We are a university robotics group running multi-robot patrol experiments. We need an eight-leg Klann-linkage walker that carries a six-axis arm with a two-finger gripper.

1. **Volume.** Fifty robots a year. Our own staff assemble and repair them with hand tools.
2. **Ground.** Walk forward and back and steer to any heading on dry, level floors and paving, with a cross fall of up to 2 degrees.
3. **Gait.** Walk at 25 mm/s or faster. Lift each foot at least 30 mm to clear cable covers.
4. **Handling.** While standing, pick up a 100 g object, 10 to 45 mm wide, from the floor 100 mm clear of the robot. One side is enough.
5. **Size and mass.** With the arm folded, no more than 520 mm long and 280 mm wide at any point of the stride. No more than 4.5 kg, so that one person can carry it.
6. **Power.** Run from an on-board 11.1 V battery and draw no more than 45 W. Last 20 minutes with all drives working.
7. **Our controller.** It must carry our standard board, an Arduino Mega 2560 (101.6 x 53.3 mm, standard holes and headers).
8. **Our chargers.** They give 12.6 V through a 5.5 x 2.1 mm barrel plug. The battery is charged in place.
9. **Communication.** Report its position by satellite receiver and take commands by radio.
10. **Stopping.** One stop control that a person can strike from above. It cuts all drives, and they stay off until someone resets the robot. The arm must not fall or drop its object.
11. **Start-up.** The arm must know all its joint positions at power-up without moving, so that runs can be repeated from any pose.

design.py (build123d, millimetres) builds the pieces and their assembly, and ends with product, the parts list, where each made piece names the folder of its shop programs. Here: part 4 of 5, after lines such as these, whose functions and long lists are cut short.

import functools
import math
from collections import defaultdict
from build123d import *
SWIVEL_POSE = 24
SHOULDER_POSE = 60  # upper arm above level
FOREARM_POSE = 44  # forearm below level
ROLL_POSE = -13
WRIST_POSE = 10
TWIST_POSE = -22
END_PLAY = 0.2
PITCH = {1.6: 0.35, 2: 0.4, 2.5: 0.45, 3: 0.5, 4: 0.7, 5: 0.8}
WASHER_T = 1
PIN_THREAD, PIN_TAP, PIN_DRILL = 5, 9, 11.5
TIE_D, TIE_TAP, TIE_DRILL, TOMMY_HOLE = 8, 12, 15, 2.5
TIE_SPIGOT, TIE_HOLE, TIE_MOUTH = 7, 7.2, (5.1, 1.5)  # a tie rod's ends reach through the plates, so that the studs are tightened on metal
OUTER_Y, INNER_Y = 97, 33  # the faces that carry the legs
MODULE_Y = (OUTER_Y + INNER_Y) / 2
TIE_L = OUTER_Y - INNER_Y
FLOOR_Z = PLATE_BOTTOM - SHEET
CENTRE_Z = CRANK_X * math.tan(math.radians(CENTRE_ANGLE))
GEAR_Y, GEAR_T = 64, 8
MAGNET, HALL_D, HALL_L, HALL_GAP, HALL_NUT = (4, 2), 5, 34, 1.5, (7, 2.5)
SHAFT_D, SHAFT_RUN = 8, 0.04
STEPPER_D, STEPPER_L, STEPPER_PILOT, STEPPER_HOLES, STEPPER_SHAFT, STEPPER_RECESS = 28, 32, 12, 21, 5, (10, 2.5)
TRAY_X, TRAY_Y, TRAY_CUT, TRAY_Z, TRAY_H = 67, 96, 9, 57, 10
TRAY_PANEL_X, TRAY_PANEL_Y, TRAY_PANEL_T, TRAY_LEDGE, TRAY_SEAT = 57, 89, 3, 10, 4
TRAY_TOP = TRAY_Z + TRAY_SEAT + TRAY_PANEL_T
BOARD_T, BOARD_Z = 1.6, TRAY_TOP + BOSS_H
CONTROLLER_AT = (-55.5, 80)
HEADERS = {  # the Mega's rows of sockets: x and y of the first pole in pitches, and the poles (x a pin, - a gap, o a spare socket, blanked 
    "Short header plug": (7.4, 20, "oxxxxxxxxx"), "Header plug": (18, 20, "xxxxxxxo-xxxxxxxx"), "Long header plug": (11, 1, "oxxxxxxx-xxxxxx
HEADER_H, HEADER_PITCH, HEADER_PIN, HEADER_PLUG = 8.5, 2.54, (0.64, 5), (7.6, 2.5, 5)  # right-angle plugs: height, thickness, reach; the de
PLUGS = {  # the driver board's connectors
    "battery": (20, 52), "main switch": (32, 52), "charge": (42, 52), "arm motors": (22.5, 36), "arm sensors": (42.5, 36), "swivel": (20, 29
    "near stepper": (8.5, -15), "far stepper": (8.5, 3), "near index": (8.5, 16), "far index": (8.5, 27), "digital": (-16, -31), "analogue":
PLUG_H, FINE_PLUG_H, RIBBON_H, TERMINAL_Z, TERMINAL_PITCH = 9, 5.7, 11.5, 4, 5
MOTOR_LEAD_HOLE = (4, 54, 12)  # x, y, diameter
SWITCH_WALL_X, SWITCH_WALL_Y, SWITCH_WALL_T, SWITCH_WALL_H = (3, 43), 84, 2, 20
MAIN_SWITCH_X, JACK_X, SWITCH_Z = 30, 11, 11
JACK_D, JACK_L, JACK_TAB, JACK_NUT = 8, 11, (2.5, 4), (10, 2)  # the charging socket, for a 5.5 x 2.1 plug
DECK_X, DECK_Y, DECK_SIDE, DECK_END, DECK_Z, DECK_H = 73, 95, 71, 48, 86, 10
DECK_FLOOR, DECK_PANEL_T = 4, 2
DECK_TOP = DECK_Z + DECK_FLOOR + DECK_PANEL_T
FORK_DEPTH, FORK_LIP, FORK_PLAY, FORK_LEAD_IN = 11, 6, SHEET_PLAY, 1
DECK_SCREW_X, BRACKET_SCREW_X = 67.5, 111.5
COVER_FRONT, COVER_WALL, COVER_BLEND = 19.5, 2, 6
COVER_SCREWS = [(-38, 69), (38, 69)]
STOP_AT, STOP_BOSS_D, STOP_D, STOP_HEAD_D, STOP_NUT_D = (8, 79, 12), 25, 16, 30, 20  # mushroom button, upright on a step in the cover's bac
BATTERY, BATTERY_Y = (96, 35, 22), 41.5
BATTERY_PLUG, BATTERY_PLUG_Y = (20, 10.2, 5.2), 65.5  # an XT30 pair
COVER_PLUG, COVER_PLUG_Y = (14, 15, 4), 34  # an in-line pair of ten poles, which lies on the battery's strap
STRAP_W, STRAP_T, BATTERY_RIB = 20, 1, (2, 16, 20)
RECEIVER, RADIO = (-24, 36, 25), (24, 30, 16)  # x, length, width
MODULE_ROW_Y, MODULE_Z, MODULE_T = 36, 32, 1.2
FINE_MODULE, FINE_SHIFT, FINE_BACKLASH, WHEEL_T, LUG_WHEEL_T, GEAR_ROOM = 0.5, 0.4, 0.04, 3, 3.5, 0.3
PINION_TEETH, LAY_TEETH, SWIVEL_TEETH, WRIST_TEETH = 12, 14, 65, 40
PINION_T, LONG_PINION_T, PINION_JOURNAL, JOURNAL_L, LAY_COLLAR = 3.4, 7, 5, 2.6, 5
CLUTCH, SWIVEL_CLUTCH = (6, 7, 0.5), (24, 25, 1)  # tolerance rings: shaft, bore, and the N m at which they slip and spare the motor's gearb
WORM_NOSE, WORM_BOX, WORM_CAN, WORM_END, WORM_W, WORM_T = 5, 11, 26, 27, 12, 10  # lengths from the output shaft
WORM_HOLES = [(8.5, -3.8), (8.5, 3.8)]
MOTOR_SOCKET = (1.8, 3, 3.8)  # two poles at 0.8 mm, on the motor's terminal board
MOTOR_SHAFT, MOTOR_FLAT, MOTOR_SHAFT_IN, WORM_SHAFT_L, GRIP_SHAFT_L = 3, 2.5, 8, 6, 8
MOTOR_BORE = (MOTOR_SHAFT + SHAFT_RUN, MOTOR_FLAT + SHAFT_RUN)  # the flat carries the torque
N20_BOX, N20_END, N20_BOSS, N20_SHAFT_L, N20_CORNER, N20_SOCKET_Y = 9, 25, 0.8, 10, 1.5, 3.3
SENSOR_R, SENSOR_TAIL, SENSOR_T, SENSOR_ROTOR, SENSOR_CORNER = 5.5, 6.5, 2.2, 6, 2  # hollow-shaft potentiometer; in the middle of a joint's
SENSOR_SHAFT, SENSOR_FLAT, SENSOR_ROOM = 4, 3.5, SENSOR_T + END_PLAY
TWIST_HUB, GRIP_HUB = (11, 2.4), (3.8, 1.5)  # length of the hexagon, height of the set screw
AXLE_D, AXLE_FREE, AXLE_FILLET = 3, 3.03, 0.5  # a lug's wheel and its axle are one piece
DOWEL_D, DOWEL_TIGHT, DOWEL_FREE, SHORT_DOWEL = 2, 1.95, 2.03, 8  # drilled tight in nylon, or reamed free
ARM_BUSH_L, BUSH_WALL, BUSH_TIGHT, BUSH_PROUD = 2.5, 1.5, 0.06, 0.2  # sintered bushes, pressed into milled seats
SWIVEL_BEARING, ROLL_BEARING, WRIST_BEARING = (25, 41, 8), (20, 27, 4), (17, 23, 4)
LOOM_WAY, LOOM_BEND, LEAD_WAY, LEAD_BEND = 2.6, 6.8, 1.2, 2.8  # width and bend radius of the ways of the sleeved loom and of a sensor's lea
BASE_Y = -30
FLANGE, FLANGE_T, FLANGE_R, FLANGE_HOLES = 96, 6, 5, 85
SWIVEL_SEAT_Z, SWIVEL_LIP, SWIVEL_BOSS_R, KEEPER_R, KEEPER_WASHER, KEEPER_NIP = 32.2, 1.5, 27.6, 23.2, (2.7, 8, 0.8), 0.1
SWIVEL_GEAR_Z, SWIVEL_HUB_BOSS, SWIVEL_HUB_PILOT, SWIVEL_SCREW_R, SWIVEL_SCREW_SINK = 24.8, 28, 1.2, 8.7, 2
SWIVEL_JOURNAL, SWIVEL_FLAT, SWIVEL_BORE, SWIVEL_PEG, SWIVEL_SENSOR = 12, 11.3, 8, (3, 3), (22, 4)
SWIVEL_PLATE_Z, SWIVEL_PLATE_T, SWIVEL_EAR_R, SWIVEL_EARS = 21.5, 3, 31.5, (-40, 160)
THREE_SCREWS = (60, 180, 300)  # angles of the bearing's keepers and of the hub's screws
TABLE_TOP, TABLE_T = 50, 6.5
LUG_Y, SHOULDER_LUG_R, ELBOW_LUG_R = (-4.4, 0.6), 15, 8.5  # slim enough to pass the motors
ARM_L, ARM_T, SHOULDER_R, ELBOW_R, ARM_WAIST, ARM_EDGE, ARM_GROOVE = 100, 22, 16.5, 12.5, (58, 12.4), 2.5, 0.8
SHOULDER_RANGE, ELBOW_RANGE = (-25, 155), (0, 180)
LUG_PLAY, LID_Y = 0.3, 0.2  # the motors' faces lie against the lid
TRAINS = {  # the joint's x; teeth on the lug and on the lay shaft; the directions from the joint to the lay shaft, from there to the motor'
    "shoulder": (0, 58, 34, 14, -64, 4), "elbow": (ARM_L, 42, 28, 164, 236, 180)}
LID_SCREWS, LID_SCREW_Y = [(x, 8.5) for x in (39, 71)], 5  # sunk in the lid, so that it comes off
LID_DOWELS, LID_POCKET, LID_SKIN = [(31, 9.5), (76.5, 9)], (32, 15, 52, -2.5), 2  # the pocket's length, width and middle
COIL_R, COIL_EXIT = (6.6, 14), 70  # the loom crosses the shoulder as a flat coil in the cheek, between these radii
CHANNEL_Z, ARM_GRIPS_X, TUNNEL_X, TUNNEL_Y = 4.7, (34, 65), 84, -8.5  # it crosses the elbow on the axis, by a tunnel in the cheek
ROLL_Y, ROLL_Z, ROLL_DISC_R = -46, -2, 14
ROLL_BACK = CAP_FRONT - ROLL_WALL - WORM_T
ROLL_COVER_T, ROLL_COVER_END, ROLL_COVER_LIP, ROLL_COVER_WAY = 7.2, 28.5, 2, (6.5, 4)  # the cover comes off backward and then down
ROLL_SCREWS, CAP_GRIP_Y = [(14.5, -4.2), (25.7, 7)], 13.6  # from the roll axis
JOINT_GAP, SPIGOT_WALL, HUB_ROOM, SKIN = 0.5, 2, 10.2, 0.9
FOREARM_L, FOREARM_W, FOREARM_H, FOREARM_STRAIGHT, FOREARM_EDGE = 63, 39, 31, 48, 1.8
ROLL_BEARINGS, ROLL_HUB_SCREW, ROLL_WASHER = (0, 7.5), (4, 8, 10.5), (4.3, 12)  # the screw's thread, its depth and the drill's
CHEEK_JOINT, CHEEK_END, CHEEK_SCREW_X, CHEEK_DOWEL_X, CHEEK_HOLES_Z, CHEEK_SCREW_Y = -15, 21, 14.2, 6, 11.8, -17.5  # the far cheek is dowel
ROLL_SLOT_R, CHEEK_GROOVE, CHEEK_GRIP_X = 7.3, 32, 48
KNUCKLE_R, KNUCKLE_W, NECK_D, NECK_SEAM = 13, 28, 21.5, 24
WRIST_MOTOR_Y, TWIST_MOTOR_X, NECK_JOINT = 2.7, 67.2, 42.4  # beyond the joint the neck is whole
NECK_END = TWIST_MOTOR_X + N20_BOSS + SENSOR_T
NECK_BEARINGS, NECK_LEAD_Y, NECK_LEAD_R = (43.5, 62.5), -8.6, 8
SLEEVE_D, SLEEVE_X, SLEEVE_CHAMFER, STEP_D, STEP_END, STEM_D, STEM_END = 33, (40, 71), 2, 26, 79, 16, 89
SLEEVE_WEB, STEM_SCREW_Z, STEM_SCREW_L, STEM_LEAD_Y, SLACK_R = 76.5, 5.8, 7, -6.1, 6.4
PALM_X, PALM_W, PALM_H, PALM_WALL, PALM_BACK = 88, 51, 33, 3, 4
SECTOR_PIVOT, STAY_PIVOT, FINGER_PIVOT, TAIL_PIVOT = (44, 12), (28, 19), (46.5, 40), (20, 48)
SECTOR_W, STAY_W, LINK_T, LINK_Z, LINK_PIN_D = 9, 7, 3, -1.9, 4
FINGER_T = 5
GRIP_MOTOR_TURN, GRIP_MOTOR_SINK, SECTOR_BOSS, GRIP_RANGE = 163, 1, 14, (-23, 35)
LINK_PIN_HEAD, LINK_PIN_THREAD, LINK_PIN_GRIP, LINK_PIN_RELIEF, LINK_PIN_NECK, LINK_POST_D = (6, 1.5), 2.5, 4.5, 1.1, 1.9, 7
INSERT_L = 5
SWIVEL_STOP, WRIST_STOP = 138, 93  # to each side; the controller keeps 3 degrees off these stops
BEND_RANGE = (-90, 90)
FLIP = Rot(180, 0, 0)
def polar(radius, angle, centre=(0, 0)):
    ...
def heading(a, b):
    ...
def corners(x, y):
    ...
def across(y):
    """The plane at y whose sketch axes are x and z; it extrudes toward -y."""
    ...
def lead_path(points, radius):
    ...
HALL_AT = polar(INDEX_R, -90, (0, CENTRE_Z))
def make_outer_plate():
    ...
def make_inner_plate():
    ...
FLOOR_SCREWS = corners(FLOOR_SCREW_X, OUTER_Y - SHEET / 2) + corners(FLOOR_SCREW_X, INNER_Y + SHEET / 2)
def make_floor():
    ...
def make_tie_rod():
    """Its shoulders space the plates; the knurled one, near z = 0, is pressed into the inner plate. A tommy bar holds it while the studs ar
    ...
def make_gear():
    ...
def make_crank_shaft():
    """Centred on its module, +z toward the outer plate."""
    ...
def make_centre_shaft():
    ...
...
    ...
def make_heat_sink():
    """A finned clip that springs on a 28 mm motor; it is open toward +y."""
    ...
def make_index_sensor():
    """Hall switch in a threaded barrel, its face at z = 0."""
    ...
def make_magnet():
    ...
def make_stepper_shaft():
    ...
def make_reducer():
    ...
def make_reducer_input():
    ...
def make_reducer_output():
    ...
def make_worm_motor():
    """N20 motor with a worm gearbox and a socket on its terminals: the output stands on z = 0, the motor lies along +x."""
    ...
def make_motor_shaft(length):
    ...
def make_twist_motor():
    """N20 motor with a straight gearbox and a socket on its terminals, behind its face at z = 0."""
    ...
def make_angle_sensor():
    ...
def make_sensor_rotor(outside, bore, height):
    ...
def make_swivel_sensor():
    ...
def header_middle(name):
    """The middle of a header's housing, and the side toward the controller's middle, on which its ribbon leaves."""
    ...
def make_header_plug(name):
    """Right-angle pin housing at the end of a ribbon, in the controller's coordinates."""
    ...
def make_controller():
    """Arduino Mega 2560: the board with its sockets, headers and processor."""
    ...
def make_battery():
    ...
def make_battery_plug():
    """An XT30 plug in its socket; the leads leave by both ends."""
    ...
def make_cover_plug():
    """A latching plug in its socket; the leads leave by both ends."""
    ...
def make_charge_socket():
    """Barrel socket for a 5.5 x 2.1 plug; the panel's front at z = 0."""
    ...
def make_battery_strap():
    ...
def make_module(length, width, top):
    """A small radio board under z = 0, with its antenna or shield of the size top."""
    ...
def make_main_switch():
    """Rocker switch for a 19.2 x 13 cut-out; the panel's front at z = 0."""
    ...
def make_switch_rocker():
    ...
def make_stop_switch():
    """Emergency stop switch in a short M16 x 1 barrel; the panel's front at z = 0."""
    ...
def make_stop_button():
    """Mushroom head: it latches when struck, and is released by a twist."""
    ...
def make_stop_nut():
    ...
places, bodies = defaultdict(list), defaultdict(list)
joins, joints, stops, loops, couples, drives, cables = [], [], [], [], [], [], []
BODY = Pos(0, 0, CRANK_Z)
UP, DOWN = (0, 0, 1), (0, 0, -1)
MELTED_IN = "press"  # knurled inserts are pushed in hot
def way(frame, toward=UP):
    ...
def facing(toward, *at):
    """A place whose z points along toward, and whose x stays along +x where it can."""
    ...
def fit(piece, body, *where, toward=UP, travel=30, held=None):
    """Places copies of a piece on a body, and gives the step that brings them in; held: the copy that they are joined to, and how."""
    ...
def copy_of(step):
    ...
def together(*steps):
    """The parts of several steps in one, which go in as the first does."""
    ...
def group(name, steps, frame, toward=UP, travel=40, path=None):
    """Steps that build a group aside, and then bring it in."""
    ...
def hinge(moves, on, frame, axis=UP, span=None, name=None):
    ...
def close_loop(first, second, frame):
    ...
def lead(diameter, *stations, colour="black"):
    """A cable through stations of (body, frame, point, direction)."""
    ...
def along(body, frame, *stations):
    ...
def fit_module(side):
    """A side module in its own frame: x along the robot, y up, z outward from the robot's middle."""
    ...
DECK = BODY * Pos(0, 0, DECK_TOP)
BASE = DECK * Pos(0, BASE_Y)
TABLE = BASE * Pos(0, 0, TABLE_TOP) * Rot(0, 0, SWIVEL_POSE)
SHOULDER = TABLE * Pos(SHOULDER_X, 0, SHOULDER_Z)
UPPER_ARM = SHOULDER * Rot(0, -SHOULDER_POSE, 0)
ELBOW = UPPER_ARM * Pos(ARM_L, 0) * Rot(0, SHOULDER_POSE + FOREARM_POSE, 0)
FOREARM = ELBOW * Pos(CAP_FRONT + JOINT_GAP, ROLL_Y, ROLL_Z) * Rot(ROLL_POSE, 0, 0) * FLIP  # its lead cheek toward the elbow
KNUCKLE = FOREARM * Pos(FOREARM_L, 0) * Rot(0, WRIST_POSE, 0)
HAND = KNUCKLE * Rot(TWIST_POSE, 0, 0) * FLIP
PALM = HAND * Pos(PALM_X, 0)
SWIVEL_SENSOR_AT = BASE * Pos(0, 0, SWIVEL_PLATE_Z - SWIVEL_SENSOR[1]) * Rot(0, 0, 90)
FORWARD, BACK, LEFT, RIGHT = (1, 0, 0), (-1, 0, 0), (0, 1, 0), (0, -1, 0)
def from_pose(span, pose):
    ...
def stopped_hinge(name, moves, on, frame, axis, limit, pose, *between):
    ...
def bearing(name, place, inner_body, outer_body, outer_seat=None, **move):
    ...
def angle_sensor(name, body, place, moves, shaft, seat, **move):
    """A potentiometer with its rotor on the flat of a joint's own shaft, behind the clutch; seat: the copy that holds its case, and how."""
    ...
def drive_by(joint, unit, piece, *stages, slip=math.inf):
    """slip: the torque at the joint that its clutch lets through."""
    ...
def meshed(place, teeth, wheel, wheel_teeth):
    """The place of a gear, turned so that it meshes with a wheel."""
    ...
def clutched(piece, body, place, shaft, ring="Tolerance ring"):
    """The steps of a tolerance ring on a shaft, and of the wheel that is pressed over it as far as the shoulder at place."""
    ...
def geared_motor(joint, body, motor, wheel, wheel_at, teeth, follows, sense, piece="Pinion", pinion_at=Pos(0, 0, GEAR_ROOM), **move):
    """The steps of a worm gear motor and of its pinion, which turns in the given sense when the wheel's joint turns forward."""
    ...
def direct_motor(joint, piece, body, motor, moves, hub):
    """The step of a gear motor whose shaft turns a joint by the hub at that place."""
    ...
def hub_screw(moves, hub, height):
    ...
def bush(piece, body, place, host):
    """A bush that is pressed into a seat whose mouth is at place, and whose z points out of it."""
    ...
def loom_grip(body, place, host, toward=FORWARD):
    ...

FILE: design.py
def fit_swivel():
    base = fit("Arm base", "frame", BASE)
    table = fit("Turntable", "turntable", TABLE, travel=25)
    hub_at, plate_at = TABLE * Pos(0, 0, SWIVEL_GEAR_Z - TABLE_TOP), BASE * SWIVEL_PLATE
    hub = fit("Swivel hub", "turntable", hub_at)
    ring, gear = clutched("Swivel gear", "turntable", hub_at * Pos(0, 0, WHEEL_T) * FLIP, hub, "Swivel tolerance ring")
    plate = fit("Swivel plate", "frame", plate_at)
    motor, pinion = geared_motor("swivel", "frame", plate_at * SWIVEL_MOTOR, gear, hub_at, SWIVEL_TEETH, "swivel", -1,
                                 pinion_at=Pos(0, 0, SWIVEL_PINION_Z - SWIVEL_PLATE_Z) * Rot(0, 180, 0), toward=DOWN)
    drive_by("swivel", motor, "Worm motor", SWIVEL_TEETH / PINION_TEETH, slip=SWIVEL_CLUTCH[2])
    keepers = [BASE * Pos(*polar(KEEPER_R, angle), KEEPER_Z) for angle in THREE_SCREWS]
    stopped_hinge("swivel", "turntable", "frame", BASE * Pos(0, 0, SWIVEL_SEAT_Z + SWIVEL_BEARING[2] / 2), UP, SWIVEL_STOP, SWIVEL_POSE, copy_of(table), copy_of(base))
    drive = [
        plate,
        *[bush(piece, "frame", plate_at * Pos(*at, SWIVEL_PLATE_T), plate) for piece, (at, _) in zip(("Swivel bush", "Pinion bush"), SWIVEL_SEATS)],
        motor,
        pinion,
        fit("Motor screw", "frame", *[plate_at * Pos(x, y, SWIVEL_PLATE_T) for x, y in SWIVEL_MOTOR_SCREWS], travel=12),
        angle_sensor("Swivel sensor", "frame", SWIVEL_SENSOR_AT, "turntable", hub_at, (copy_of(plate), "glue"), toward=DOWN)]
    return table, [
        base,
        bearing("Swivel bearing", BASE * Pos(0, 0, SWIVEL_SEAT_Z), "turntable", "frame", (copy_of(base), "press"), travel=15),
        fit("Keeper washer", "frame", *keepers, travel=10),
        fit("Short screw", "frame", *[keeper * Pos(0, 0, KEEPER_WASHER[2]) for keeper in keepers], travel=15),
        *group("turntable", [table, loom_grip("turntable", TABLE * TABLE_GRIP, table)], BASE, travel=25),
        *group("swivel gear", [hub, ring, gear], BASE, DOWN),
        fit("Swivel gear screw", "turntable", *[hub_at * Pos(x, y, SWIVEL_SCREW_SINK) * FLIP for x, y in SWIVEL_HUB_SCREWS], travel=45),
        *group("swivel drive", drive, BASE, DOWN, 35),
        fit("Tray screw", "frame", *[plate_at * Pos(x, y) * FLIP for x, y in SWIVEL_PLATE_SCREWS], travel=40)]


def fit_gripper():
    body = fit("Gripper body", "hand", PALM, toward=FORWARD, travel=10)
    pivots = {side: [(x, side * y) for x, y in (SECTOR_PIVOT, STAY_PIVOT, FINGER_PIVOT, TAIL_PIVOT)] for side in (-1, 1)}
    sector_at = {side: PALM * Pos(*pivots[side][0], LINK_Z) * Rot(0, 0, side * SECTOR_POSE) for side in (-1, 1)}
    motor = PALM * GRIP_MOTOR
    hub_at = sector_at[-1] * Pos(0, 0, LINK_T) * Rot(0, 0, SECTOR_CLOCK)
    unit = direct_motor("grip", "Grip motor", "hand", motor, "drive sector", hub_at)
    hub = fit("Grip hub", "drive sector", hub_at)
    driver = fit("Drive sector", "drive sector", sector_at[-1], toward=DOWN, travel=10, held=(copy_of(hub), "press"))
    drive = [
        unit,
        angle_sensor("Angle sensor", "hand", motor, "drive sector", hub_at, (copy_of(unit), "glue"), travel=12),
        *group("drive sector", [hub, driver], PALM, travel=12),
        hub_screw("drive sector", hub_at, GRIP_HUB[1])]
    idler = fit("Idle sector", "idle sector", sector_at[1], toward=FORWARD, travel=25)
    hinge("drive sector", "hand", sector_at[-1], DOWN, GRIP_RANGE, "grip")
    hinge("idle sector", "hand", sector_at[1] * Pos(0, 0, LINK_T / 2), DOWN)
    couples.append({"follows": "idle sector", "drive": "grip", "ratio": -1, "between": [copy_of(idler), copy_of(driver)]})

    def inserts(on, host, *at):
        return fit("Insert", on, *[PALM * Pos(x, y, LINK_PIN_Z) * FLIP for x, y in at], travel=25, held=(copy_of(host), MELTED_IN))

    def pin(on, *at):
        return fit("Link pin", on, *[PALM * Pos(x, y, LINK_PIN_Z) * FLIP for x, y in at], travel=25)

    steps = [
        body,
        inserts("hand", body, *PALM_PIVOTS),
        fit("Arm screw", "hand", *[PALM * facing(FORWARD, PALM_BACK, 0, z) for z in (-STEM_SCREW_Z, STEM_SCREW_Z)], travel=70),
        *group("grip motor", drive, PALM, path=[(0, 0, GRIP_MOTOR_SINK + END_PLAY), (0, -40, 0)]),
        fit("Motor screw", "hand", *[motor * Pos(x, y, -WORM_T - GRIP_FLOOR) * FLIP for x, y in WORM_HOLES], travel=12),
        idler,
        pin("hand", pivots[1][0])]
    for side, hand, sector in ((-1, "right", "drive sector"), (1, "left", "idle sector")):
        _, root, knuckle, tail = pivots[side]
        stay, finger = f"{hand} stay", f"{hand} finger"
        jaw_at = PALM * Pos(0, 0, LINK_PIN_Z + FINGER_T / 2) * Rot(90 - 90 * side, 0, 0)
        jaw = fit("Finger", finger, jaw_at)
        pad = fit("Finger pad", finger, jaw_at, toward=RIGHT, travel=8, held=(copy_of(jaw), "glue"))
        steps += [
            fit("Finger stay", stay, PALM * Pos(*root, LINK_Z) * Rot(0, 0, heading(root, tail)), toward=FORWARD, travel=20),
            pin("hand", root),
            *group(finger, [jaw, inserts(finger, jaw, knuckle, tail), pad], PALM, (0, side, 0), 30),
            pin(finger, knuckle, tail)]
        hinge(stay, "hand", PALM * Pos(*root, LINK_Z + LINK_T / 2))
        hinge(finger, sector, PALM * Pos(*knuckle, LINK_Z + LINK_T / 2))
        close_loop(stay, finger, PALM * Pos(*tail, LINK_Z + LINK_T / 2))
    return steps


def fit_wrist():
    lead_half = fit("Knuckle lead half", "knuckle", KNUCKLE)
    drive_half = fit("Knuckle drive half", "knuckle", KNUCKLE)
    sleeve = fit("Wrist sleeve", "hand", HAND, toward=FORWARD, travel=45)
    sensor_at, motor_at, twist_at = KNUCKLE * BEND_SENSOR, KNUCKLE * WRIST_MOTOR, KNUCKLE * TWIST_MOTOR
    bend_at = sensor_at * Pos(0, 0, WRIST_MOTOR_Y - BEND_GEAR_Y) * Rot(0, 0, WRIST_POSE - 90)
    hub_at = twist_at * Pos(0, 0, TWIST_HUB_X - TWIST_MOTOR_X) * Rot(0, 0, TWIST_POSE - 90)
    hub = fit("Bend hub", "forearm", bend_at)
    ring, gear = clutched("Wrist gear", "forearm", bend_at, hub)
    motor, pinion = geared_motor("wrist bend", "knuckle", motor_at, gear, bend_at, WRIST_TEETH, "wrist bend", 1)
    drive_by("wrist bend", motor, "Worm motor", WRIST_TEETH / PINION_TEETH, slip=CLUTCH[2])
    hinge("knuckle", "forearm", KNUCKLE, LEFT, from_pose(BEND_RANGE, WRIST_POSE), "wrist bend")
    stopped_hinge("wrist twist", "hand", "knuckle", KNUCKLE * Pos(sum(SLEEVE_X) / 2, 0), FORWARD, WRIST_STOP, TWIST_POSE, copy_of(sleeve), copy_of(lead_half))
    first, second = (bearing("Roll bearing", KNUCKLE * facing(FORWARD, x, 0, 0), "knuckle", "hand", travel=45) for x in NECK_BEARINGS)
    return [
        lead_half,
        bush("Axle bush", "knuckle", sensor_at * Pos(0, 0, SENSOR_T) * FLIP, lead_half),
        angle_sensor("Joint sensor", "knuckle", sensor_at, "forearm", bend_at, (copy_of(lead_half), "press"), toward=DOWN, travel=12),
        motor,
        pinion,
        *group("bend gear", [hub, ring, gear], KNUCKLE, LEFT, 15),
        direct_motor("wrist twist", "Twist motor", "knuckle", twist_at, "hand", hub_at),
        angle_sensor("Angle sensor", "knuckle", twist_at * Pos(0, 0, N20_BOSS), "hand", hub_at, (copy_of(lead_half), "press"), travel=12),
        fit("Drive hub", "hand", hub_at, travel=12),
        hub_screw("hand", hub_at, TWIST_HUB[1]),
        *group("knuckle drive half", [drive_half, bush("Pinion bush", "knuckle", KNUCKLE * BEND_PINION_SEAT, drive_half)], KNUCKLE, LEFT),
        fit("Short screw", "knuckle", *[KNUCKLE * facing(LEFT, *at) for at in KNUCKLE_SCREWS], travel=22),
        *[bearing("Wrist bearing", KNUCKLE * facing((0, side, 0), 0, side * (KNUCKLE_W / 2 - WRIST_BEARING[2]), 0), "forearm", "knuckle", (copy_of(shell), "press"), travel=12)
          for side, shell in ((1, drive_half), (-1, lead_half))],
        fit("Sleeve ring", "hand", HAND * facing(FORWARD, SLEEVE_RING, 0, 0), travel=45, held=(copy_of(sleeve), "snap")),
        first,
        *[fit("Snap ring", "knuckle", KNUCKLE * facing(FORWARD, x, 0, 0), travel=45, held=(copy_of(lead_half), "snap")) for x in NECK_RINGS],
        second,
        sleeve,
        *fit_gripper()]


def fit_forearm(cap):
    lead_half = fit("Forearm lead half", "forearm", FOREARM)
    drive_half = fit("Forearm drive half", "forearm", FOREARM)
    cover = fit("Roll cover", "elbow cap", ELBOW)
    motor_at, hub_at = ELBOW * ROLL_MOTOR, ELBOW * behind_roll(ROLL_GEAR_X) * Rot(0, 0, -ROLL_POSE - 90)
    sensor_at, end = ELBOW * behind_roll(ROLL_GEAR_X - HUB_BUSH + SENSOR_T), hub_at * Pos(0, 0, -ROLL_HUB_L) * FLIP
    hub = fit("Roll hub", "forearm", hub_at)
    ring, gear = clutched("Wrist gear", "forearm", hub_at, hub)
    motor, pinion = geared_motor("forearm roll", "elbow cap", motor_at, gear, hub_at, WRIST_TEETH, "forearm roll", 1)
    drive_by("forearm roll", motor, "Worm motor", WRIST_TEETH / PINION_TEETH, slip=CLUTCH[2])
    stopped_hinge("forearm roll", "forearm", "elbow cap", FOREARM * Pos(ROLL_SPIGOT / 2, 0), FORWARD, WRIST_STOP, ROLL_POSE, copy_of(drive_half), copy_of(cap))
    rear, front = (bearing("Roll bearing", FOREARM * facing(FORWARD, x, 0, 0), "elbow cap", "forearm", (copy_of(drive_half), "press"), toward=DOWN, travel=15) for x in ROLL_BEARINGS)
    root = [
        drive_half,
        front,
        fit("Roll spacer", "forearm", FOREARM * facing(FORWARD, ROLL_BEARING[2], 0, 0), toward=DOWN, travel=15),
        rear,
        fit("Short dowel", "forearm", *[FOREARM * at for at in on_cheek(CHEEK_DOWEL_X, CHEEK_JOINT + SHORT_DOWEL / 2)], travel=10, held=(copy_of(drive_half), "press"))]
    back = [
        cover,
        bush("Pinion bush", "elbow cap", ELBOW * ROLL_PINION_SEAT, cover),
        bush("Axle bush", "elbow cap", sensor_at * Pos(0, 0, SENSOR_T) * FLIP, cover),
        angle_sensor("Joint sensor", "elbow cap", sensor_at, "forearm", hub_at, (copy_of(cover), "press"), toward=DOWN, travel=12)]

    def from_below(step, travel):
        return {"put": step["put"], "path": [way(ELBOW, leg) for leg in ((-travel, 0, 0), (0, 0, -35))]}

    return [
        loom_grip("elbow cap", ELBOW * CAP_GRIP, cap, UP),
        from_below(motor, WORM_T + JOINT_GAP),
        from_below(pinion, WORM_SHAFT_L),
        *group("roll gear", [hub, ring, gear], ELBOW, BACK, 35),
        *group("roll cover", back, ELBOW, path=[(-ROLL_COVER_WAY[0], 0, 0), (0, 0, -ROLL_COVER_WAY[1]), (-35, 0, 0)]),
        fit("Arm screw", "elbow cap", *[ELBOW * behind_roll(ROLL_BACK - ROLL_COVER_LIP, at) for at in ROLL_SCREWS], travel=15),
        *group("forearm root", root, FOREARM, FORWARD, 25),
        fit("Roll washer", "forearm", end, travel=8),
        fit("Roll screw", "forearm", end * Pos(0, 0, WASHER_T), travel=12),
        *group("wrist", fit_wrist(), FOREARM, RIGHT, 20),
        *group("forearm lead half", [lead_half, loom_grip("forearm", FOREARM * CHEEK_GRIP, lead_half)], FOREARM, RIGHT, 20),
        fit("Arm screw", "forearm", *[FOREARM * at for at in on_cheek(CHEEK_SCREW_X, CHEEK_SCREW_Y)], travel=15)]


def fit_train(joint, lug, lug_body, host, lid):
    """The two gear stages of the shoulder or the elbow; gives the step of the lug's dowels, the steps of the motor, those of the wheel and the lay shaft, and those in the lid."""
    x, teeth, lay_teeth, *_ = TRAINS[joint]
    lay, wheel_at = f"{joint} lay shaft", lug * facing(LEFT, 0, LUG_Y[1], 0) * Rot(0, 0, WHEEL_TURNS[joint])
    lay_place = meshed(UPPER_ARM * in_arm(lay_at(joint), LAY_Y), LAY_TEETH, wheel_at, teeth)
    dowels = fit("Short dowel", lug_body, *[lug * in_arm(at, LUG_Y[0]) for at in lug_dowels(joint)], travel=15, held=(copy_of(host), "press"))
    wheel = fit(f"{joint.capitalize()} gear", lug_body, wheel_at, travel=15)
    shaft = fit("Lay shaft", lay, lay_place)
    ring, gear = clutched(f"{joint.capitalize()} lay gear", lay, lay_place, shaft)
    hinge(lay, "upper arm", lay_place)
    couples.append({"follows": lay, "drive": joint, "ratio": -teeth / LAY_TEETH, "between": [copy_of(shaft), copy_of(wheel)]})
    motor, pinion = geared_motor(joint, "upper arm", UPPER_ARM * ARM_MOTORS[joint], gear, lay_place, lay_teeth, lay, -1, "Long pinion")
    drive_by(joint, motor, "Worm motor", teeth / LAY_TEETH, lay_teeth / PINION_TEETH, slip=CLUTCH[2] * teeth / LAY_TEETH)
    seats = (("Axle bush", (x, 0)), ("Axle bush", lay_at(joint)), ("Pinion bush", pinion_at(joint)))
    return dowels, [motor, pinion], [wheel, *group(lay, [shaft, ring, gear], UPPER_ARM, LEFT, 15)], [
        *[bush(piece, "upper arm", UPPER_ARM * in_arm(at, LID_FLOOR) * FLIP, lid) for piece, at in seats],
        angle_sensor("Joint sensor", "upper arm", UPPER_ARM * ARM_SENSORS[joint], lug_body, wheel_at, (copy_of(lid), "press"), toward=DOWN, travel=12)]


def fit_arm(table):
    """Gears, clutches, bushes and worms are greased as they go in. Nothing is bonded: with the lid off, the wheels slide out and free both joints."""
    arm = fit("Upper arm", "upper arm", UPPER_ARM)
    lid = fit("Upper arm lid", "upper arm", UPPER_ARM)
    cap = fit("Elbow cap", "elbow cap", ELBOW)
    dowels, motors, gears, in_lid = zip(fit_train("shoulder", SHOULDER, "turntable", table, lid), fit_train("elbow", ELBOW, "elbow cap", cap, lid))
    hinge("upper arm", "turntable", SHOULDER, RIGHT, from_pose(SHOULDER_RANGE, SHOULDER_POSE), "shoulder")
    hinge("elbow cap", "upper arm", ELBOW, LEFT, from_pose(ELBOW_RANGE, SHOULDER_POSE + FOREARM_POSE), "elbow")
    inside = [
        arm,
        *[bush("Axle bush", "upper arm", UPPER_ARM * in_arm((x, 0), FORK_Y[0] + BUSH_PROUD), arm) for x in (0, ARM_L)],
        fit("Short dowel", "upper arm", *[UPPER_ARM * in_arm(at, LID_Y - SHORT_DOWEL / 2) for at in LID_DOWELS], travel=12, held=(copy_of(arm), "press")),
        *[loom_grip("upper arm", UPPER_ARM * at, arm) for at in ARM_GRIPS],
        *motors[0],
        *motors[1]]
    return [
        dowels[0],
        *group("upper arm", inside, UPPER_ARM, RIGHT, 25),
        *gears[0],
        *group("forearm", [cap, dowels[1], *fit_forearm(cap)], ELBOW, UP, 45),
        *gears[1],
        *group("upper arm lid", [lid, *in_lid[0], *in_lid[1]], UPPER_ARM, LEFT, 20),
        fit("Arm screw", "upper arm", *[UPPER_ARM * in_arm(at, LID_SCREW_Y) for at in LID_SCREWS], travel=15)]


# ---------------------------------------------------------------- tray, deck and cover
BOARDS = BODY * Pos(0, 0, BOARD_Z + BOARD_T)
CONTROLLER = BODY * Pos(*CONTROLLER_AT, BOARD_Z) * Rot(0, 0, -90)
HEADER_TOPS = CONTROLLER * Pos(0, 0, BOARD_T + HEADER_H)
MAIN_SWITCH, JACK = (BODY * facing(LEFT, x, SWITCH_WALL_Y + SWITCH_WALL_T, TRAY_TOP + SWITCH_Z) for x in (MAIN_SWITCH_X, JACK_X))
STOP_SWITCH = DECK * Pos(*STOP_AT)


def fit_tray():
    panel = fit("Tray panel", "frame", BODY * Pos(0, 0, TRAY_Z + TRAY_SEAT))
    controller = fit("Controller", "frame", CONTROLLER)
    return [
        fit("Tray frame", "frame", BODY * Pos(0, 0, TRAY_Z)),
        panel,
        fit("Tray screw", "frame", *[BODY * Pos(x, y, TRAY_TOP) for x, y in POST_SCREWS]),
        together(fit("Main switch", "frame", MAIN_SWITCH, held=(copy_of(panel), "snap")), fit("Switch rocker", "frame", MAIN_SWITCH)),
        fit("Charge socket", "frame", JACK, travel=20),
        fit("Charge socket nut", "frame", JACK * Pos(0, 0, -SWITCH_WALL_T) * FLIP, travel=16),
        controller,
        fit("Driver board", "frame", BODY * Pos(0, 0, BOARD_Z)),
        *[fit(piece, "frame", *[BOARDS * Pos(x, y) for x, y in BOARD_SCREWS[size]]) for piece, size in (("Short screw", 2.2), ("Board screw", 2.9))],
        *[fit(name, "frame", HEADER_TOPS, travel=12, held=(copy_of(controller), "press")) for name in HEADERS]]


def fit_brackets(end):
    side = BODY * Rot(0, 0, 90 - 90 * end)
    return [
        fit("Deck bracket", "frame", *[side * Location(across(y)) for y in (-MODULE_Y, MODULE_Y)], toward=FORWARD, travel=15),
        fit("Floor screw", "frame", *[side * Pos(BRACKET_SCREW_X, y, BRACKET_BOTTOM) * FLIP for y in (-MODULE_Y, MODULE_Y)])]


def fit_robot():
    floor = fit("Floor", "frame", BODY * Pos(0, 0, FLOOR_Z))
    table, swivel = fit_swivel()
    deck_frame = fit("Deck frame", "frame", BODY * Pos(0, 0, DECK_Z))
    deck_panel = fit("Deck panel", "frame", DECK * Pos(0, 0, -DECK_PANEL_T))
    battery = DECK * Pos(0, BATTERY_Y)
    pack = fit("Battery", "frame", battery)
    strap = {"put": fit("Battery strap", "frame", battery, held=(copy_of(pack), "tie"))["put"], "in_place": "tied"}
    deck = [
        deck_frame,
        fit("Cover insert", "frame", *[DECK * Pos(x, y, -DECK_PANEL_T) for x, y in COVER_SCREWS], travel=12, held=(copy_of(deck_frame), MELTED_IN)),
        deck_panel,
        *group("arm", [*swivel, *fit_arm(table)], BASE),
        fit("Flange screw", "frame", *[DECK * Pos(x, y, FLANGE_T) for x, y in FLANGE_SCREWS]),
        fit("Flange nut", "frame", *[BODY * Pos(x, y, DECK_Z) * FLIP for x, y in FLANGE_SCREWS], travel=10)]
    roof = DECK * Pos(0, 0, MODULE_Z)
    cover = [
        fit("Cover", "frame", DECK),
        together(fit("Stop switch", "frame", STOP_SWITCH), fit("Stop button", "frame", STOP_SWITCH)),
        fit("Stop switch nut", "frame", STOP_SWITCH * Pos(0, 0, -COVER_WALL) * FLIP, travel=25),
        fit("Position receiver", "frame", roof * Pos(RECEIVER[0], MODULE_ROW_Y), toward=DOWN, travel=45),
        fit("Radio", "frame", roof * Pos(RADIO[0], MODULE_ROW_Y), toward=DOWN, travel=45),
        fit("Short screw", "frame", *[roof * Pos(x, y, -MODULE_T) * FLIP for x, y in MODULE_SCREWS], travel=45)]
    return [
        floor,
        *fit_module("near"),
        *fit_module("far"),
        fit("Floor screw", "frame", *[BODY * Pos(x, y, FLOOR_Z) * FLIP for x, y in FLOOR_SCREWS]),
        *fit_tray(),
        *fit_brackets(-1),
        *group("deck", deck, BODY, path=[(FORK_DEPTH + 3, 0, 0), (0, 0, 60)]),
        *fit_brackets(1),
        fit("Deck screw", "frame", *[BODY * Pos(x, y, BRACKET_TOP) for x, y in corners(DECK_SCREW_X, MODULE_Y)]),
        pack,  # goes over the hatch once the arm's and the cover's plugs are in
        strap,
        fit("Battery plug", "frame", DECK * Pos(0, BATTERY_PLUG_Y), held=(copy_of(deck_panel), "rests")),
        fit("Cover plug", "frame", DECK * Pos(0, COVER_PLUG_Y, BATTERY[2] + STRAP_T), held=(copy_of(strap), "rests")),
        *group("cover", cover, DECK),
        fit("Cover screw", "frame", *[DECK * Pos(x, y, COVER_WALL) for x, y in COVER_SCREWS], travel=55)]


# ---------------------------------------------------------------- wiring
BUNDLE = {20: 2.2, 14: 1.9, 12: 1.8, 11: 1.8, 10: 1.7, 8: 1.5, 5: 1.1, 4: 1, 3: 0.85, 2: 0.8}  # across so many 32 AWG FEP cores of 0.39; from 8 up in a PTFE sleeve


def plug(name, height=PLUG_H):
    return (*PLUGS[name], BOARD_Z + BOARD_T + height)


def terminal(name, pole):
    return "frame", BOARDS, (PLUGS[name][0] + pole * TERMINAL_PITCH / 2, PLUGS[name][1] + 4, TERMINAL_Z), RIGHT


def bends(body, frame, points, radius):
    """Stations at the ends of the bends of a lead's way."""
    return [(body, frame, edge @ end, edge % end) for edge in lead_path(points, radius).order_edges() if edge.geom_type == GeomType.CIRCLE for end in (0, 1)]


def run(body, frame, points, radius):
    """Stations of a lead from the first of the points to the last."""
    ends = [(body, frame, points[end], Vector(to) - Vector(start)) for end, start, to in ((0, *points[:2]), (-1, *points[-2:]))]
    return [ends[0], *bends(body, frame, points, radius), ends[1]]

def wire_body():
    under_deck, hole_x, hole_y = DECK_TOP - DECK_PANEL_T - 2.2, *MOTOR_LEAD_HOLE[:2]
    for pole, colour in ((-1, "red"), (1, "black")):
        x, y, z, end = PLUGS["battery"][0] + pole * TERMINAL_PITCH / 2, BATTERY_PLUG_Y + pole * 2.5, BATTERY_PLUG[2] / 2, BATTERY_PLUG[0] / 2
        lead(2, *along("frame", DECK, ((-25 - pole * 2.5, BATTERY_Y + BATTERY[1] / 2, 5), (0.6, 1, 0)), ((-end, y, z), FORWARD)), colour=colour)
        clamp = Vector(terminal("battery", pole)[2]) + Vector(0, 0, BOARD_Z + BOARD_T - DECK_TOP)
        lead(2, *run("frame", DECK, [(end, y, z), (x, y, z), (x, y, clamp.Z), tuple(clamp)], 6.2), colour=colour)
        lead(2, ("frame", MAIN_SWITCH, (3.5 + pole * 3.5, 0, -20), DOWN), terminal("main switch", pole), colour="red")
        x, y, z = plug("charge")
        lead(1.4, ("frame", JACK, (pole * JACK_TAB[0], 0, -JACK_L - JACK_TAB[1]), DOWN),
             *along("frame", BODY, ((JACK_X + 9, 62.5 + pole, under_deck - 5), (1, -0.3, 0.2)), ((x - 8, y + 9 + pole, under_deck - 3.5), (1, -0.6, 0)), ((x + pole * 1.25, y, z), DOWN)), colour=colour)
    height, thickness, reach = HEADER_PLUG
    for name, socket, over in zip(HEADERS, ("digital", "digital", "analogue"), ([(-20, 30, RIGHT), (-19, 0, RIGHT)], [(-17, 0, RIGHT)], [(-38, 19, (1, -0.5, 0)), (-33.5, -6, RIGHT)])):
        (x, y, z), (middle, row, side) = plug(socket, RIBBON_H), header_middle(name)
        lead(1, ("frame", HEADER_TOPS, (middle, row + side * reach, height - thickness / 2), (0, side, 0)),
             *along("frame", BODY, *[((at_x, at_y, z + 2), toward) for at_x, at_y, toward in over], ((x, y + 4, z), RIGHT)), colour="grey")
    for side, name in ((-1, "near"), (1, "far")):
        x, y, socket = hole_x - 2.2 + side * 1.4, hole_y + side * 2, side * (INNER_Y - STEPPER_L + 7)
        to_x, to_y, to_z = plug(f"{name} stepper")
        lead(2.4, *run("frame", BODY, [(0, socket, CENTRE_Z + STEPPER_D / 2 + 3), (0, socket, 48.5 - 2 * side), (x, y, 48.5 - 2 * side), (x, y, under_deck - 1), (x, to_y + 16, under_deck - 1),
                                       (to_x, to_y, under_deck - 1), (to_x, to_y, to_z)], 7.5))
        x, y, tail, rise = hole_x + 3.2 + side, hole_y - 2 * side, side * (GEAR_Y - HALL_GAP - HALL_L), 18.5 - side
        to_x, to_y, to_z = plug(f"{name} index")
        lead(1.6, *run("frame", BODY, [(0, tail, HALL_AT[1]), (0, tail - 5.5 * side, HALL_AT[1]), (rise, tail - 5.5 * side, HALL_AT[1]), (rise, tail - 5.5 * side, 43 - 2 * side), (x, y, 43 - 2 * side),
                                       (x, y, under_deck - 1.5 - side), (to_x, to_y, under_deck - 1.5 - side), (to_x, to_y, to_z)], 5), colour="grey")
    x, y, z = plug("cover", FINE_PLUG_H)
    plug_z, half, (rise_x, rise_y) = BATTERY[2] + STRAP_T + COVER_PLUG[2] / 2, COVER_PLUG[0] / 2, (28, 64)
    lead(BUNDLE[10], *run("frame", BODY, [(x, y, z), (x, y, DECK_Z - 2.5), (rise_x, 44, DECK_Z - 2.5), (rise_x, rise_y, DECK_Z - 2.5), (rise_x, rise_y, DECK_TOP + plug_z),
                                          (rise_x, COVER_PLUG_Y, DECK_TOP + plug_z), (half, COVER_PLUG_Y, DECK_TOP + plug_z)], 6), colour="grey")
    # The plug and 150 mm of lead lie loose on the battery, so that the cover can be set aside and then unplugged
    fork, socket_z = (8, 52, plug_z), MODULE_Z - MODULE_T - 2
    lead(BUNDLE[8], *run("frame", DECK, [(-half, COVER_PLUG_Y + 3, plug_z), (-34, COVER_PLUG_Y + 3, plug_z), (-34, *fork[1:]), fork], 7), colour="grey")
    for x, _, width in (RECEIVER, RADIO):
        lead(BUNDLE[4], *run("frame", DECK, [fork, (16, fork[1], plug_z), (16, 55, socket_z + 3), (x, 55, socket_z), (x, MODULE_ROW_Y + width / 2, socket_z)], 3.2), colour="grey")
    for pole in (-1, 1):
        x, y, z, start, back = STOP_AT[0] + pole * 2.5, STOP_AT[1] - 1.4, STOP_AT[2] - 18, COVER_PLUG_Y - 3.5 + pole * 2.5, 56.5 - pole
        lead(0.4, *run("frame", DECK, [(-half, start, plug_z), (pole - 39, start, plug_z), (pole - 39, back, plug_z), (24 + pole, back, plug_z), (24 + pole, 62, plug_z), (24 + pole, 62, z),
                                       (24 + pole, y - 4 + pole, z), (x, y - 4 + pole, z), (x, y, z)], 2), colour="yellow")
    x, y, z = plug("swivel", FINE_PLUG_H)
    swivel = run("frame", BODY, [(x, y, z), (x, y, under_deck), (20, -6, under_deck), (6, BASE_Y - 3, under_deck), (6, BASE_Y - 3, DECK_TOP + 4)], 4.5)
    lead(BUNDLE[5], *swivel, colour="grey")
    motor = BASE * SWIVEL_PLATE * SWIVEL_MOTOR
    lead(BUNDLE[2], swivel[-1], ("frame", BASE, (10, 6, 11.5), LEFT), ("frame", motor, (WORM_END + 2, WORM_W / 2 + 2, -WORM_T / 2), (0, -1, 0.2)),
         ("frame", motor, (WORM_END + MOTOR_SOCKET[0] / 2, MOTOR_SOCKET[1] / 2, -WORM_T / 2), RIGHT), colour="red")
    lead(BUNDLE[3], swivel[-1], ("frame", BASE, (6, 6, 9), LEFT), ("frame", SWIVEL_SENSOR_AT, (SWIVEL_SENSOR[0] / 2 + 1.5, 0, 0), UP), colour="grey")


def motor_lead(*stations):
    lead(BUNDLE[2], *stations, colour="red")


def sensor_lead(*stations):
    lead(BUNDLE[3], *stations, colour="grey")


def sensor_socket(body, motor):
    return body, motor, (SENSOR_TAIL, 0, SENSOR_T / 2), BACK


def wire_arm():
    under_deck, socket = DECK_TOP - DECK_PANEL_T - 2.2, WORM_END + MOTOR_SOCKET[0] / 2
    for name, cores, over in (("arm motors", 12, []), ("arm sensors", 8, [(27, 34, under_deck)])):
        x, y, z = plug(name, FINE_PLUG_H)
        lead(BUNDLE[cores], *run("frame", BODY, [(x, y, z), (x, y, under_deck), *over, (25, 14, under_deck)], 6.5))

    # A loop in the drum takes the swivel's twist. Between the grips in turntable and upper arm nothing slides:
    # 70 mm of loom lie as a flat coil in the cheek, which winds from 315 to 495 degrees as the shoulder sinks
    first_fork = ("upper arm", UPPER_ARM, (44, COIL_Y, CHANNEL_Z), FORWARD)
    drum = [((25, 44, -4.2), RIGHT), ((24, 32, -4.2), (-0.3, -1, 0)), ((6, 9, -4.2), (-1, -1, 0)), ((-8, -2, 3), (-1, -0.5, 0.3)), ((-26, 8, 4), LEFT), ((-13, 21, 4), FORWARD), ((0, 8, 6), (0.2, -1, 0.3))]
    wrap, stations = 540 - COIL_EXIT - SHOULDER_POSE, 10
    coil = []
    for step in range(1, stations + 1):
        body, frame, turn = ("turntable", SHOULDER, 0) if step <= stations / 2 else ("upper arm", UPPER_ARM, SHOULDER_POSE)
        angle = 180 - wrap * step / stations - turn
        (x, z), (along_x, along_z) = polar(COIL_R[0] + (COIL_R[1] - COIL_R[0]) * (step / stations) ** 1.4, angle), polar(1, angle - 90 + 6 * (step < stations))
        coil.append((body, frame, (x, COIL_Y, z), (along_x, 0, along_z)))
    lead(BUNDLE[20], *along("frame", BASE, *drum, ((0, 0, TABLE_TOP + LINER_END - 1), UP)), *bends("turntable", TABLE, TABLE_WAY, LOOM_BEND), *coil,
         *bends("upper arm", UPPER_ARM, [(x, COIL_Y, z) for x, z in CHANNEL], 3 * LOOM_BEND), first_fork)
    for joint, motor in ARM_MOTORS.items():
        x, y, z = (motor * Pos(socket, 0, -WORM_T / 2)).position
        motor_lead(*run("upper arm", UPPER_ARM, [first_fork[2], (x, y, CHANNEL_Z), (x, y, z + MOTOR_SOCKET[1] / 2)], LEAD_BEND))
        y = LID_FLOOR - SENSOR_T / 2
        sensor_lead(*run("upper arm", UPPER_ARM, [first_fork[2], (52, COIL_Y, CHANNEL_Z), (52, y, 1), *[(x, y, z) for x, z in SENSOR_GROOVES[joint][::-1]]], LEAD_BEND))

    # The loom leaves the upper arm on the elbow's axis, and twists over 30 mm on its way to the grip in the cap
    second_fork = ("elbow cap", ELBOW, (6, ROLL_Y + CAP_GRIP_Y, ROLL_Z), FORWARD)
    lead(BUNDLE[14], first_fork, *bends("upper arm", UPPER_ARM, ELBOW_TUNNEL, LOOM_BEND - 1), ("elbow cap", ELBOW, (0, second_fork[2][1] + 6.5, ROLL_Z / 2), (0, -1, -0.15)), second_fork)
    x, y, z = (ROLL_MOTOR * Pos(socket, -MOTOR_SOCKET[1] / 2, -WORM_T / 2)).position
    rise = ROLL_BACK - ROLL_COVER_T - 1.2
    motor_lead(*run("elbow cap", ELBOW, [second_fork[2], (rise, ROLL_Y + CAP_GRIP_Y + 2.5, ROLL_Z + 2.5), (rise, y - 0.3, z + 3), (x, y, z + 3), (x, y, z)], LEAD_BEND))
    x = ROLL_GEAR_X - HUB_BUSH + SENSOR_T / 2
    sensor_lead(*run("elbow cap", ELBOW, [second_fork[2], (x, *second_fork[2][1:]), (x, ROLL_Y + SENSOR_TAIL, ROLL_Z)], LEAD_BEND))

    # A bow in the fork gives the roll its slack; the loom crosses the wrist on the bend's axis
    third_fork = ("knuckle", KNUCKLE, (33, NECK_LEAD_Y, 0), FORWARD)
    lead(BUNDLE[11], second_fork, *run("elbow cap", ELBOW, ROLL_TUNNEL, LOOM_BEND - 1)[1:],
         *along("forearm", FOREARM, ((30, -3, 0), FORWARD), ((37.5, -9.7, 0), (0.12, -1, 0)), ((CHEEK_GRIP_X - 3, CHEEK_WAY_Y, 0), FORWARD), ((FOREARM_L - 7, CHEEK_WAY_Y, 0), FORWARD)),
         ("knuckle", KNUCKLE, (8, NECK_LEAD_Y, 0), FORWARD), third_fork)
    x = WRIST_MOTOR.position.X + socket
    motor_lead(*run("knuckle", KNUCKLE, [third_fork[2], (x, NECK_LEAD_Y, 0), (x, WRIST_MOTOR_Y - (WORM_T + MOTOR_SOCKET[2]) / 2, 0)], LEAD_BEND))
    x = TWIST_MOTOR_X - N20_END - MOTOR_SOCKET[0] / 2
    motor_lead(*run("knuckle", KNUCKLE, [third_fork[2], (x, NECK_LEAD_Y, -0.6), (x, -MOTOR_SOCKET[2] / 2, -N20_SOCKET_Y)], LEAD_BEND))
    y = WRIST_MOTOR_Y - SENSOR_T / 2
    sensor_lead(*run("knuckle", KNUCKLE, [third_fork[2], (BEND_LEAD_X + END_PLAY, NECK_LEAD_Y, 0.6), (BEND_LEAD_X + END_PLAY, y, 0), (2 * END_PLAY - SENSOR_TAIL, y, 0)], LEAD_BEND))
    beside = 0.8 - NECK_LEAD_R
    sensor_lead(third_fork, *along("knuckle", KNUCKLE, ((NECK_JOINT - 2, NECK_LEAD_Y, 0.7), FORWARD), ((NECK_RINGS[0] - 2, beside, 0.7), FORWARD), ((TWIST_MOTOR_X - 2, beside - 0.3, 0.7), FORWARD),
                                   ((NECK_END - SENSOR_T / 2, -SENSOR_TAIL, 0.5), (1, 0.7, 0))))
    turn = [("knuckle" if step < 3 else "hand", KNUCKLE if step < 3 else HAND * FLIP, (NECK_END + 2.2 + 0.35 * step, *polar(SLACK_R, angle)), (0.04, *polar(1, angle - 90)))
            for step, angle in enumerate(range(130, -311, -88))]  # a loose turn and a half round the twist hub
    last_fork = ("hand", PALM, (PALM_BACK, STEM_LEAD_Y, 0), FORWARD)
    lead(BUNDLE[5], third_fork, *along("knuckle", KNUCKLE, ((NECK_JOINT - 2, NECK_LEAD_Y, -0.6), FORWARD), ((NECK_RINGS[0] - 2, beside, -0.6), FORWARD), ((NECK_END - 2, beside - 0.2, -0.6), FORWARD)), *turn,
         ("hand", HAND, (SLEEVE_WEB + 2, STEM_LEAD_Y, 0), FORWARD), last_fork)
    motor_lead(last_fork, ("hand", PALM * GRIP_MOTOR, (socket, 0, (MOTOR_SOCKET[2] - WORM_T) / 2), DOWN))
    sensor_lead(last_fork, ("hand", PALM * GRIP_MOTOR, (WORM_CAN - 6, 0, SENSOR_T / 2), BACK), sensor_socket("hand", PALM * GRIP_MOTOR))


def made(folder, material, finish, *threads):
    return {"folder": folder, "material": material, "finish": finish, **({"threads": list(threads)} if threads else {})}


def bought(name, material, finish, grams, *threads, **more):
    return {"bought": name, "material": material, "finish": finish, "grams": grams, **({"threads": list(threads)} if threads else {}), **more}


def thread(male, diameter, start, end, at=(0, 0), pitch=None):
    return {"male": male, "d": diameter, "pitch": pitch or PITCH[diameter], "from": [*at, start], "to": [*at, end]}


ACETAL, ALUMINIUM, STAINLESS = "acetal (POM)", "aluminium 6061-T6", "stainless steel 303"
GEAR_STEEL, HUB_STEEL = "alloy steel 42CrMo4", "free-cutting steel 11SMnPb30"
GRAPHITE, DARK_GREY, MID_GREY, LIGHT_GREY = "#4a4846 anodised aluminium", "#454340 plastic", "#67676a plastic", "#a2a2a4 plastic"
BRONZE = "sintered bronze SINT-A50, oil-soaked"
STEPPER_NAME = "stepper motor 28 round x 32, 1.8 degrees, 1.2 A, 1.8 ohm, 0.07 N m"
REDUCER_NAME = "planetary reducer 28 mm, three stages, 1:71, 3 N m"
WORM_NAME, GRIP_NAME = (f"micro worm gear motor N20, 12 V, 0.2 A, 30 rpm, 0.1 N m (gearbox: 0.2 N m for moments), shaft 3 x {length}" for length in (WORM_SHAFT_L, GRIP_SHAFT_L))
TWIST_NAME = "micro gear motor N20, 12 V, 0.1 A, 25 rpm, 0.055 N m (0.22 N m at stall)"
SENSOR_NAME, JOINT_SENSOR_NAME, SWIVEL_SENSOR_NAME = (
    f"rotary position sensor, hollow-shaft potentiometer {size:g} mm, 10k, 333 degrees centred on the flat toward the socket, {bore} mm D bore, 5 V"
    for size, bore in ((2 * SENSOR_R, MOTOR_SHAFT), (2 * SENSOR_R, SENSOR_SHAFT), (SWIVEL_SENSOR[0], SWIVEL_JOURNAL)))
SWIVEL_BEARING_NAME = "thin section bearing 25 x 41 x 8, four-point, 2.9 kN"
SWITCH_NAME = "snap-in rocker switch KCD1, 10 A, 24 V DC"
STOP_NAME = "emergency stop switch, 30 mm mushroom head, twist release, short M16 barrel, normally closed, 3 A"

if __name__ == "__main__":
    order = fit_robot()
    wire_body()
    wire_arm()

    def copies(piece, shape):
        return [place * shape for place in places[piece]]

    assembly = Compound(children=[
        *copies("Floor", make_floor()),  # Floor
        *copies("Inner plate", make_inner_plate()),  # Inner plate
        *copies("Outer plate", make_outer_plate()),  # Outer plate
        *copies("Tie rod", make_tie_rod()),  # Tie rod
        *copies("Gear", make_gear()),  # Gear
        *copies("Crank shaft", make_crank_shaft()),  # Crank shaft
        *copies("Centre shaft", make_centre_shaft()),  # Centre shaft
        *copies("Outer crank disc", make_crank_disc()),  # Outer crank disc
        *copies("Inner crank disc", make_crank_disc()),  # Inner crank disc
        *copies("Connecting rod", make_connecting_rod()),  # Connecting rod
        *copies("Upper rocker", make_upper_rocker()),  # Upper rocker
        *copies("Lower rocker", make_lower_rocker()),  # Lower rocker
        *copies("Leg", make_leg()),  # Leg
        *copies("Foot", make_foot()),  # Foot
        *copies("Pivot pin", make_pivot_pin()),  # Pivot pin
        *copies("Pivot screw", make_pivot_screw()),  # Pivot screw
        *copies("Upper stud", make_upper_stud()),  # Upper stud
        *copies("Lower stud", make_lower_stud()),  # Lower stud
        *copies("Rocker spacer", make_rocker_spacer()),  # Rocker spacer
        *copies("Tray post", make_tray_post()),  # Tray post
        *copies("Tray frame", make_tray_frame()),  # Tray frame
        *copies("Tray panel", make_tray_panel()),  # Tray panel
        *copies("Driver board", make_driver_board()),  # Driver board
        *copies("Deck bracket", make_deck_bracket()),  # Deck bracket
        *copies("Deck frame", make_deck_frame()),  # Deck frame
        *copies("Deck panel", make_deck_panel()),  # Deck panel
        *copies("Cover", make_cover()),  # Cover
        *copies("Arm base", make_arm_base()),  # Arm base
        *copies("Turntable", make_turntable()),  # Turntable
        *copies("Swivel gear", make_swivel_gear()),  # Swivel gear
        *copies("Swivel hub", make_swivel_hub()),  # Swivel hub
        *copies("Swivel plate", make_swivel_plate()),  # Swivel plate
        *copies("Shoulder gear", make_shoulder_gear()),  # Shoulder gear
        *copies("Elbow gear", make_elbow_gear()),  # Elbow gear
        *copies("Pinion", make_pinion()),  # Pinion
        *copies("Long pinion", make_long_pinion()),  # Long pinion
        *copies("Lay shaft", make_lay_shaft()),  # Lay shaft
        *copies("Shoulder lay gear", make_shoulder_lay_gear()),  # Shoulder lay gear
        *copies("Elbow lay gear", make_elbow_lay_gear()),  # Elbow lay gear
        *copies("Wrist gear", make_wrist_gear()),  # Wrist gear
        *copies("Bend hub", make_bend_hub()),  # Bend hub
        *copies("Drive hub", make_drive_hub()),  # Drive hub
        *copies("Roll hub", make_roll_hub()),  # Roll hub
        *copies("Grip hub", make_grip_hub()),  # Grip hub
        *copies("Upper arm", make_upper_arm()),  # Upper arm
        *copies("Upper arm lid", make_upper_arm_lid()),  # Upper arm lid
        *copies("Elbow cap", make_elbow_cap()),  # Elbow cap
        *copies("Roll cover", make_roll_cover()),  # Roll cover
        *copies("Forearm drive half", make_forearm_drive_half()),  # Forearm drive half
        *copies("Forearm lead half", make_forearm_lead_half()),  # Forearm lead half
        *copies("Roll spacer", make_roll_spacer()),  # Roll spacer
        *copies("Knuckle drive half", make_knuckle_drive_half()),  # Knuckle drive half
        *copies("Knuckle lead half", make_knuckle_lead_half()),  # Knuckle lead half
        *copies("Wrist sleeve", make_wrist_sleeve()),  # Wrist sleeve
        *copies("Gripper body", make_gripper_body()),  # Gripper body
        *copies("Drive sector", make_drive_sector()),  # Drive sector
        *copies("Idle sector", make_idle_sector()),  # Idle sector
        *copies("Finger stay", make_finger_stay()),  # Finger stay
        *copies("Finger", make_finger()),  # Finger
        *copies("Finger pad", make_finger_pad()),  # Finger pad
        *copies("Link pin", make_link_pin()),  # Link pin
        *copies("Bush", make_bush()),  # Bush
        *copies("Cross pin", make_spring_pin()),  # Cross pin
        *copies("Pivot washer", make_washer(8.4, 16)),  # Pivot washer
        *copies("Stud washer", make_washer(5.3, 10)),  # Stud washer
        *copies("Disc screw", make_sunk_screw(4, 12)),  # Disc screw
        *copies("Floor screw", make_cap_screw(18)),  # Floor screw
        *copies("Deck screw", make_button_screw(3, 22)),  # Deck screw
        *copies("Stepper screw", make_sunk_screw(3, 10)),  # Stepper screw
        *copies("Reducer screw", make_cap_screw(10)),  # Reducer screw
        *copies("Tray screw", make_pan_screw(2.9, 13)),  # Tray screw
        *copies("Board screw", make_pan_screw(2.9, 8)),  # Board screw
        *copies("Keeper washer", ring(*KEEPER_WASHER)),  # Keeper washer
        *copies("Cover screw", make_button_screw(3, 8)),  # Cover screw
        *copies("Cover insert", make_insert(3, DECK_FLOOR)),  # Cover insert
        *copies("Arm screw", make_pan_screw(2.2, 9.5)),  # Arm screw
        *copies("Short screw", make_pan_screw(2.2, 6.5)),  # Short screw
        *copies("Roll screw", make_button_screw(4, 8)),  # Roll screw
        *copies("Roll washer", make_washer(*ROLL_WASHER)),  # Roll washer
        *copies("Swivel gear screw", make_pan_screw(2.2, 13)),  # Swivel gear screw
        *copies("Motor screw", make_sunk_screw(2, 8)),  # Motor screw
        *copies("Hub screw", make_set_screw()),  # Hub screw
        *copies("Flange screw", make_pan_screw(4, 18)),  # Flange screw
        *copies("Flange nut", make_lock_nut()),  # Flange nut
        *copies("Insert", make_insert(LINK_PIN_THREAD, INSERT_L)),  # Insert
        *copies("Short dowel", make_dowel(DOWEL_D, SHORT_DOWEL)),  # Short dowel
        *copies("Axle bush", make_arm_bush(AXLE_D)),  # Axle bush
        *copies("Pinion bush", make_arm_bush(PINION_JOURNAL)),  # Pinion bush
        *copies("Swivel bush", make_arm_bush(SWIVEL_JOURNAL)),  # Swivel bush
        *copies("Tolerance ring", make_tolerance_ring(*CLUTCH)),  # Tolerance ring
        *copies("Swivel tolerance ring", make_tolerance_ring(*SWIVEL_CLUTCH)),  # Swivel tolerance ring
        *copies("Loom grip", make_loom_grip()),  # Loom grip
        *copies("Snap ring", make_snap_ring(ROLL_BEARING[0], 4)),  # Snap ring
        *copies("Sleeve ring", make_snap_ring(ROLL_BEARING[1], 10)),  # Sleeve ring
        *copies("Swivel bearing inner ring", make_inner_ring(*SWIVEL_BEARING)),  # Swivel bearing inner ring
        *copies("Swivel bearing outer ring", make_outer_ring(*SWIVEL_BEARING)),  # Swivel bearing outer ring
        *copies("Roll bearing inner ring", make_inner_ring(*ROLL_BEARING)),  # Roll bearing inner ring
        *copies("Roll bearing outer ring", make_outer_ring(*ROLL_BEARING)),  # Roll bearing outer ring
        *copies("Wrist bearing inner ring", make_inner_ring(*WRIST_BEARING)),  # Wrist bearing inner ring
        *copies("Wrist bearing outer ring", make_outer_ring(*WRIST_BEARING)),  # Wrist bearing outer ring
        *copies("Stepper", make_stepper()),  # Stepper
        *copies("Stepper shaft", make_stepper_shaft()),  # Stepper shaft
        *copies("Heat sink", make_heat_sink()),  # Heat sink
        *copies("Index sensor", make_index_sensor()),  # Index sensor
        *copies("Index nut", make_nut(HALL_NUT[0], HALL_D, HALL_NUT[1])),  # Index nut
        *copies("Index magnet", make_magnet()),  # Index magnet
        *copies("Reducer", make_reducer()),  # Reducer
        *copies("Reducer input", make_reducer_input()),  # Reducer input
        *copies("Reducer output", make_reducer_output()),  # Reducer output
        *copies("Worm motor", make_worm_motor()),  # Worm motor
        *copies("Worm motor shaft", make_motor_shaft(WORM_SHAFT_L)),  # Worm motor shaft
        *copies("Grip motor", make_worm_motor()),  # Grip motor
        *copies("Grip motor shaft", make_motor_shaft(GRIP_SHAFT_L)),  # Grip motor shaft
        *copies("Twist motor", make_twist_motor()),  # Twist motor
        *copies("Twist motor shaft", make_motor_shaft(N20_SHAFT_L)),  # Twist motor shaft
        *copies("Angle sensor", make_angle_sensor()),  # Angle sensor
        *copies("Angle sensor rotor", make_sensor_rotor(SENSOR_ROTOR, MOTOR_BORE, SENSOR_T)),  # Angle sensor rotor
        *copies("Joint sensor", make_angle_sensor()),  # Joint sensor
        *copies("Joint sensor rotor", make_sensor_rotor(SENSOR_ROTOR, (SENSOR_SHAFT + SHAFT_RUN, SENSOR_FLAT + SHAFT_RUN), SENSOR_T)),  # Joint sensor rotor
        *copies("Swivel sensor", make_swivel_sensor()),  # Swivel sensor
        *copies("Swivel sensor rotor", make_sensor_rotor(SWIVEL_JOURNAL + 3, (SWIVEL_JOURNAL, SWIVEL_FLAT), SWIVEL_SENSOR[1])),  # Swivel sensor rotor
        *copies("Controller", make_controller()),  # Controller
        *copies("Short header plug", make_header_plug("Short header plug")),  # Short header plug
        *copies("Header plug", make_header_plug("Header plug")),  # Header plug
        *copies("Long header plug", make_header_plug("Long header plug")),  # Long header plug
        *copies("Battery", make_battery()),  # Battery
        *copies("Battery plug", make_battery_plug()),  # Battery plug
        *copies("Cover plug", make_cover_plug()),  # Cover plug
        *copies("Charge socket", make_charge_socket()),  # Charge socket
        *copies("Charge socket nut", make_nut(JACK_NUT[0], JACK_D, JACK_NUT[1])),  # Charge socket nut
        *copies("Battery strap", make_battery_strap()),  # Battery strap
        *copies("Position receiver", make_module(*RECEIVER[1:], (18, 18, 4))),  # Position receiver
        *copies("Radio", make_module(*RADIO[1:], (12, 10, 2))),  # Radio
        *copies("Main switch", make_main_switch()),  # Main switch
        *copies("Switch rocker", make_switch_rocker()),  # Switch rocker
        *copies("Stop switch", make_stop_switch()),  # Stop switch
        *copies("Stop button", make_stop_button()),  # Stop button
        *copies("Stop switch nut", make_stop_nut()),  # Stop switch nut
    ])

    product = {
        "name": "Eight-leg Klann walker with arm",
        "yearly": 50,
        "pieces": {
            "Floor": made("floor", "ABS", "black plastic"),
            "Inner plate": made("inner_plate", ACETAL, "#d2302c plastic"),
            "Outer plate": made("outer_plate", ACETAL, "#d2302c plastic"),
            "Tie rod": made("tie_rod", ALUMINIUM, GRAPHITE, thread(False, PIN_THREAD, TIE_MOUTH[1], TIE_TAP), thread(False, PIN_THREAD, TIE_L - TIE_MOUTH[1], TIE_L - TIE_TAP)),
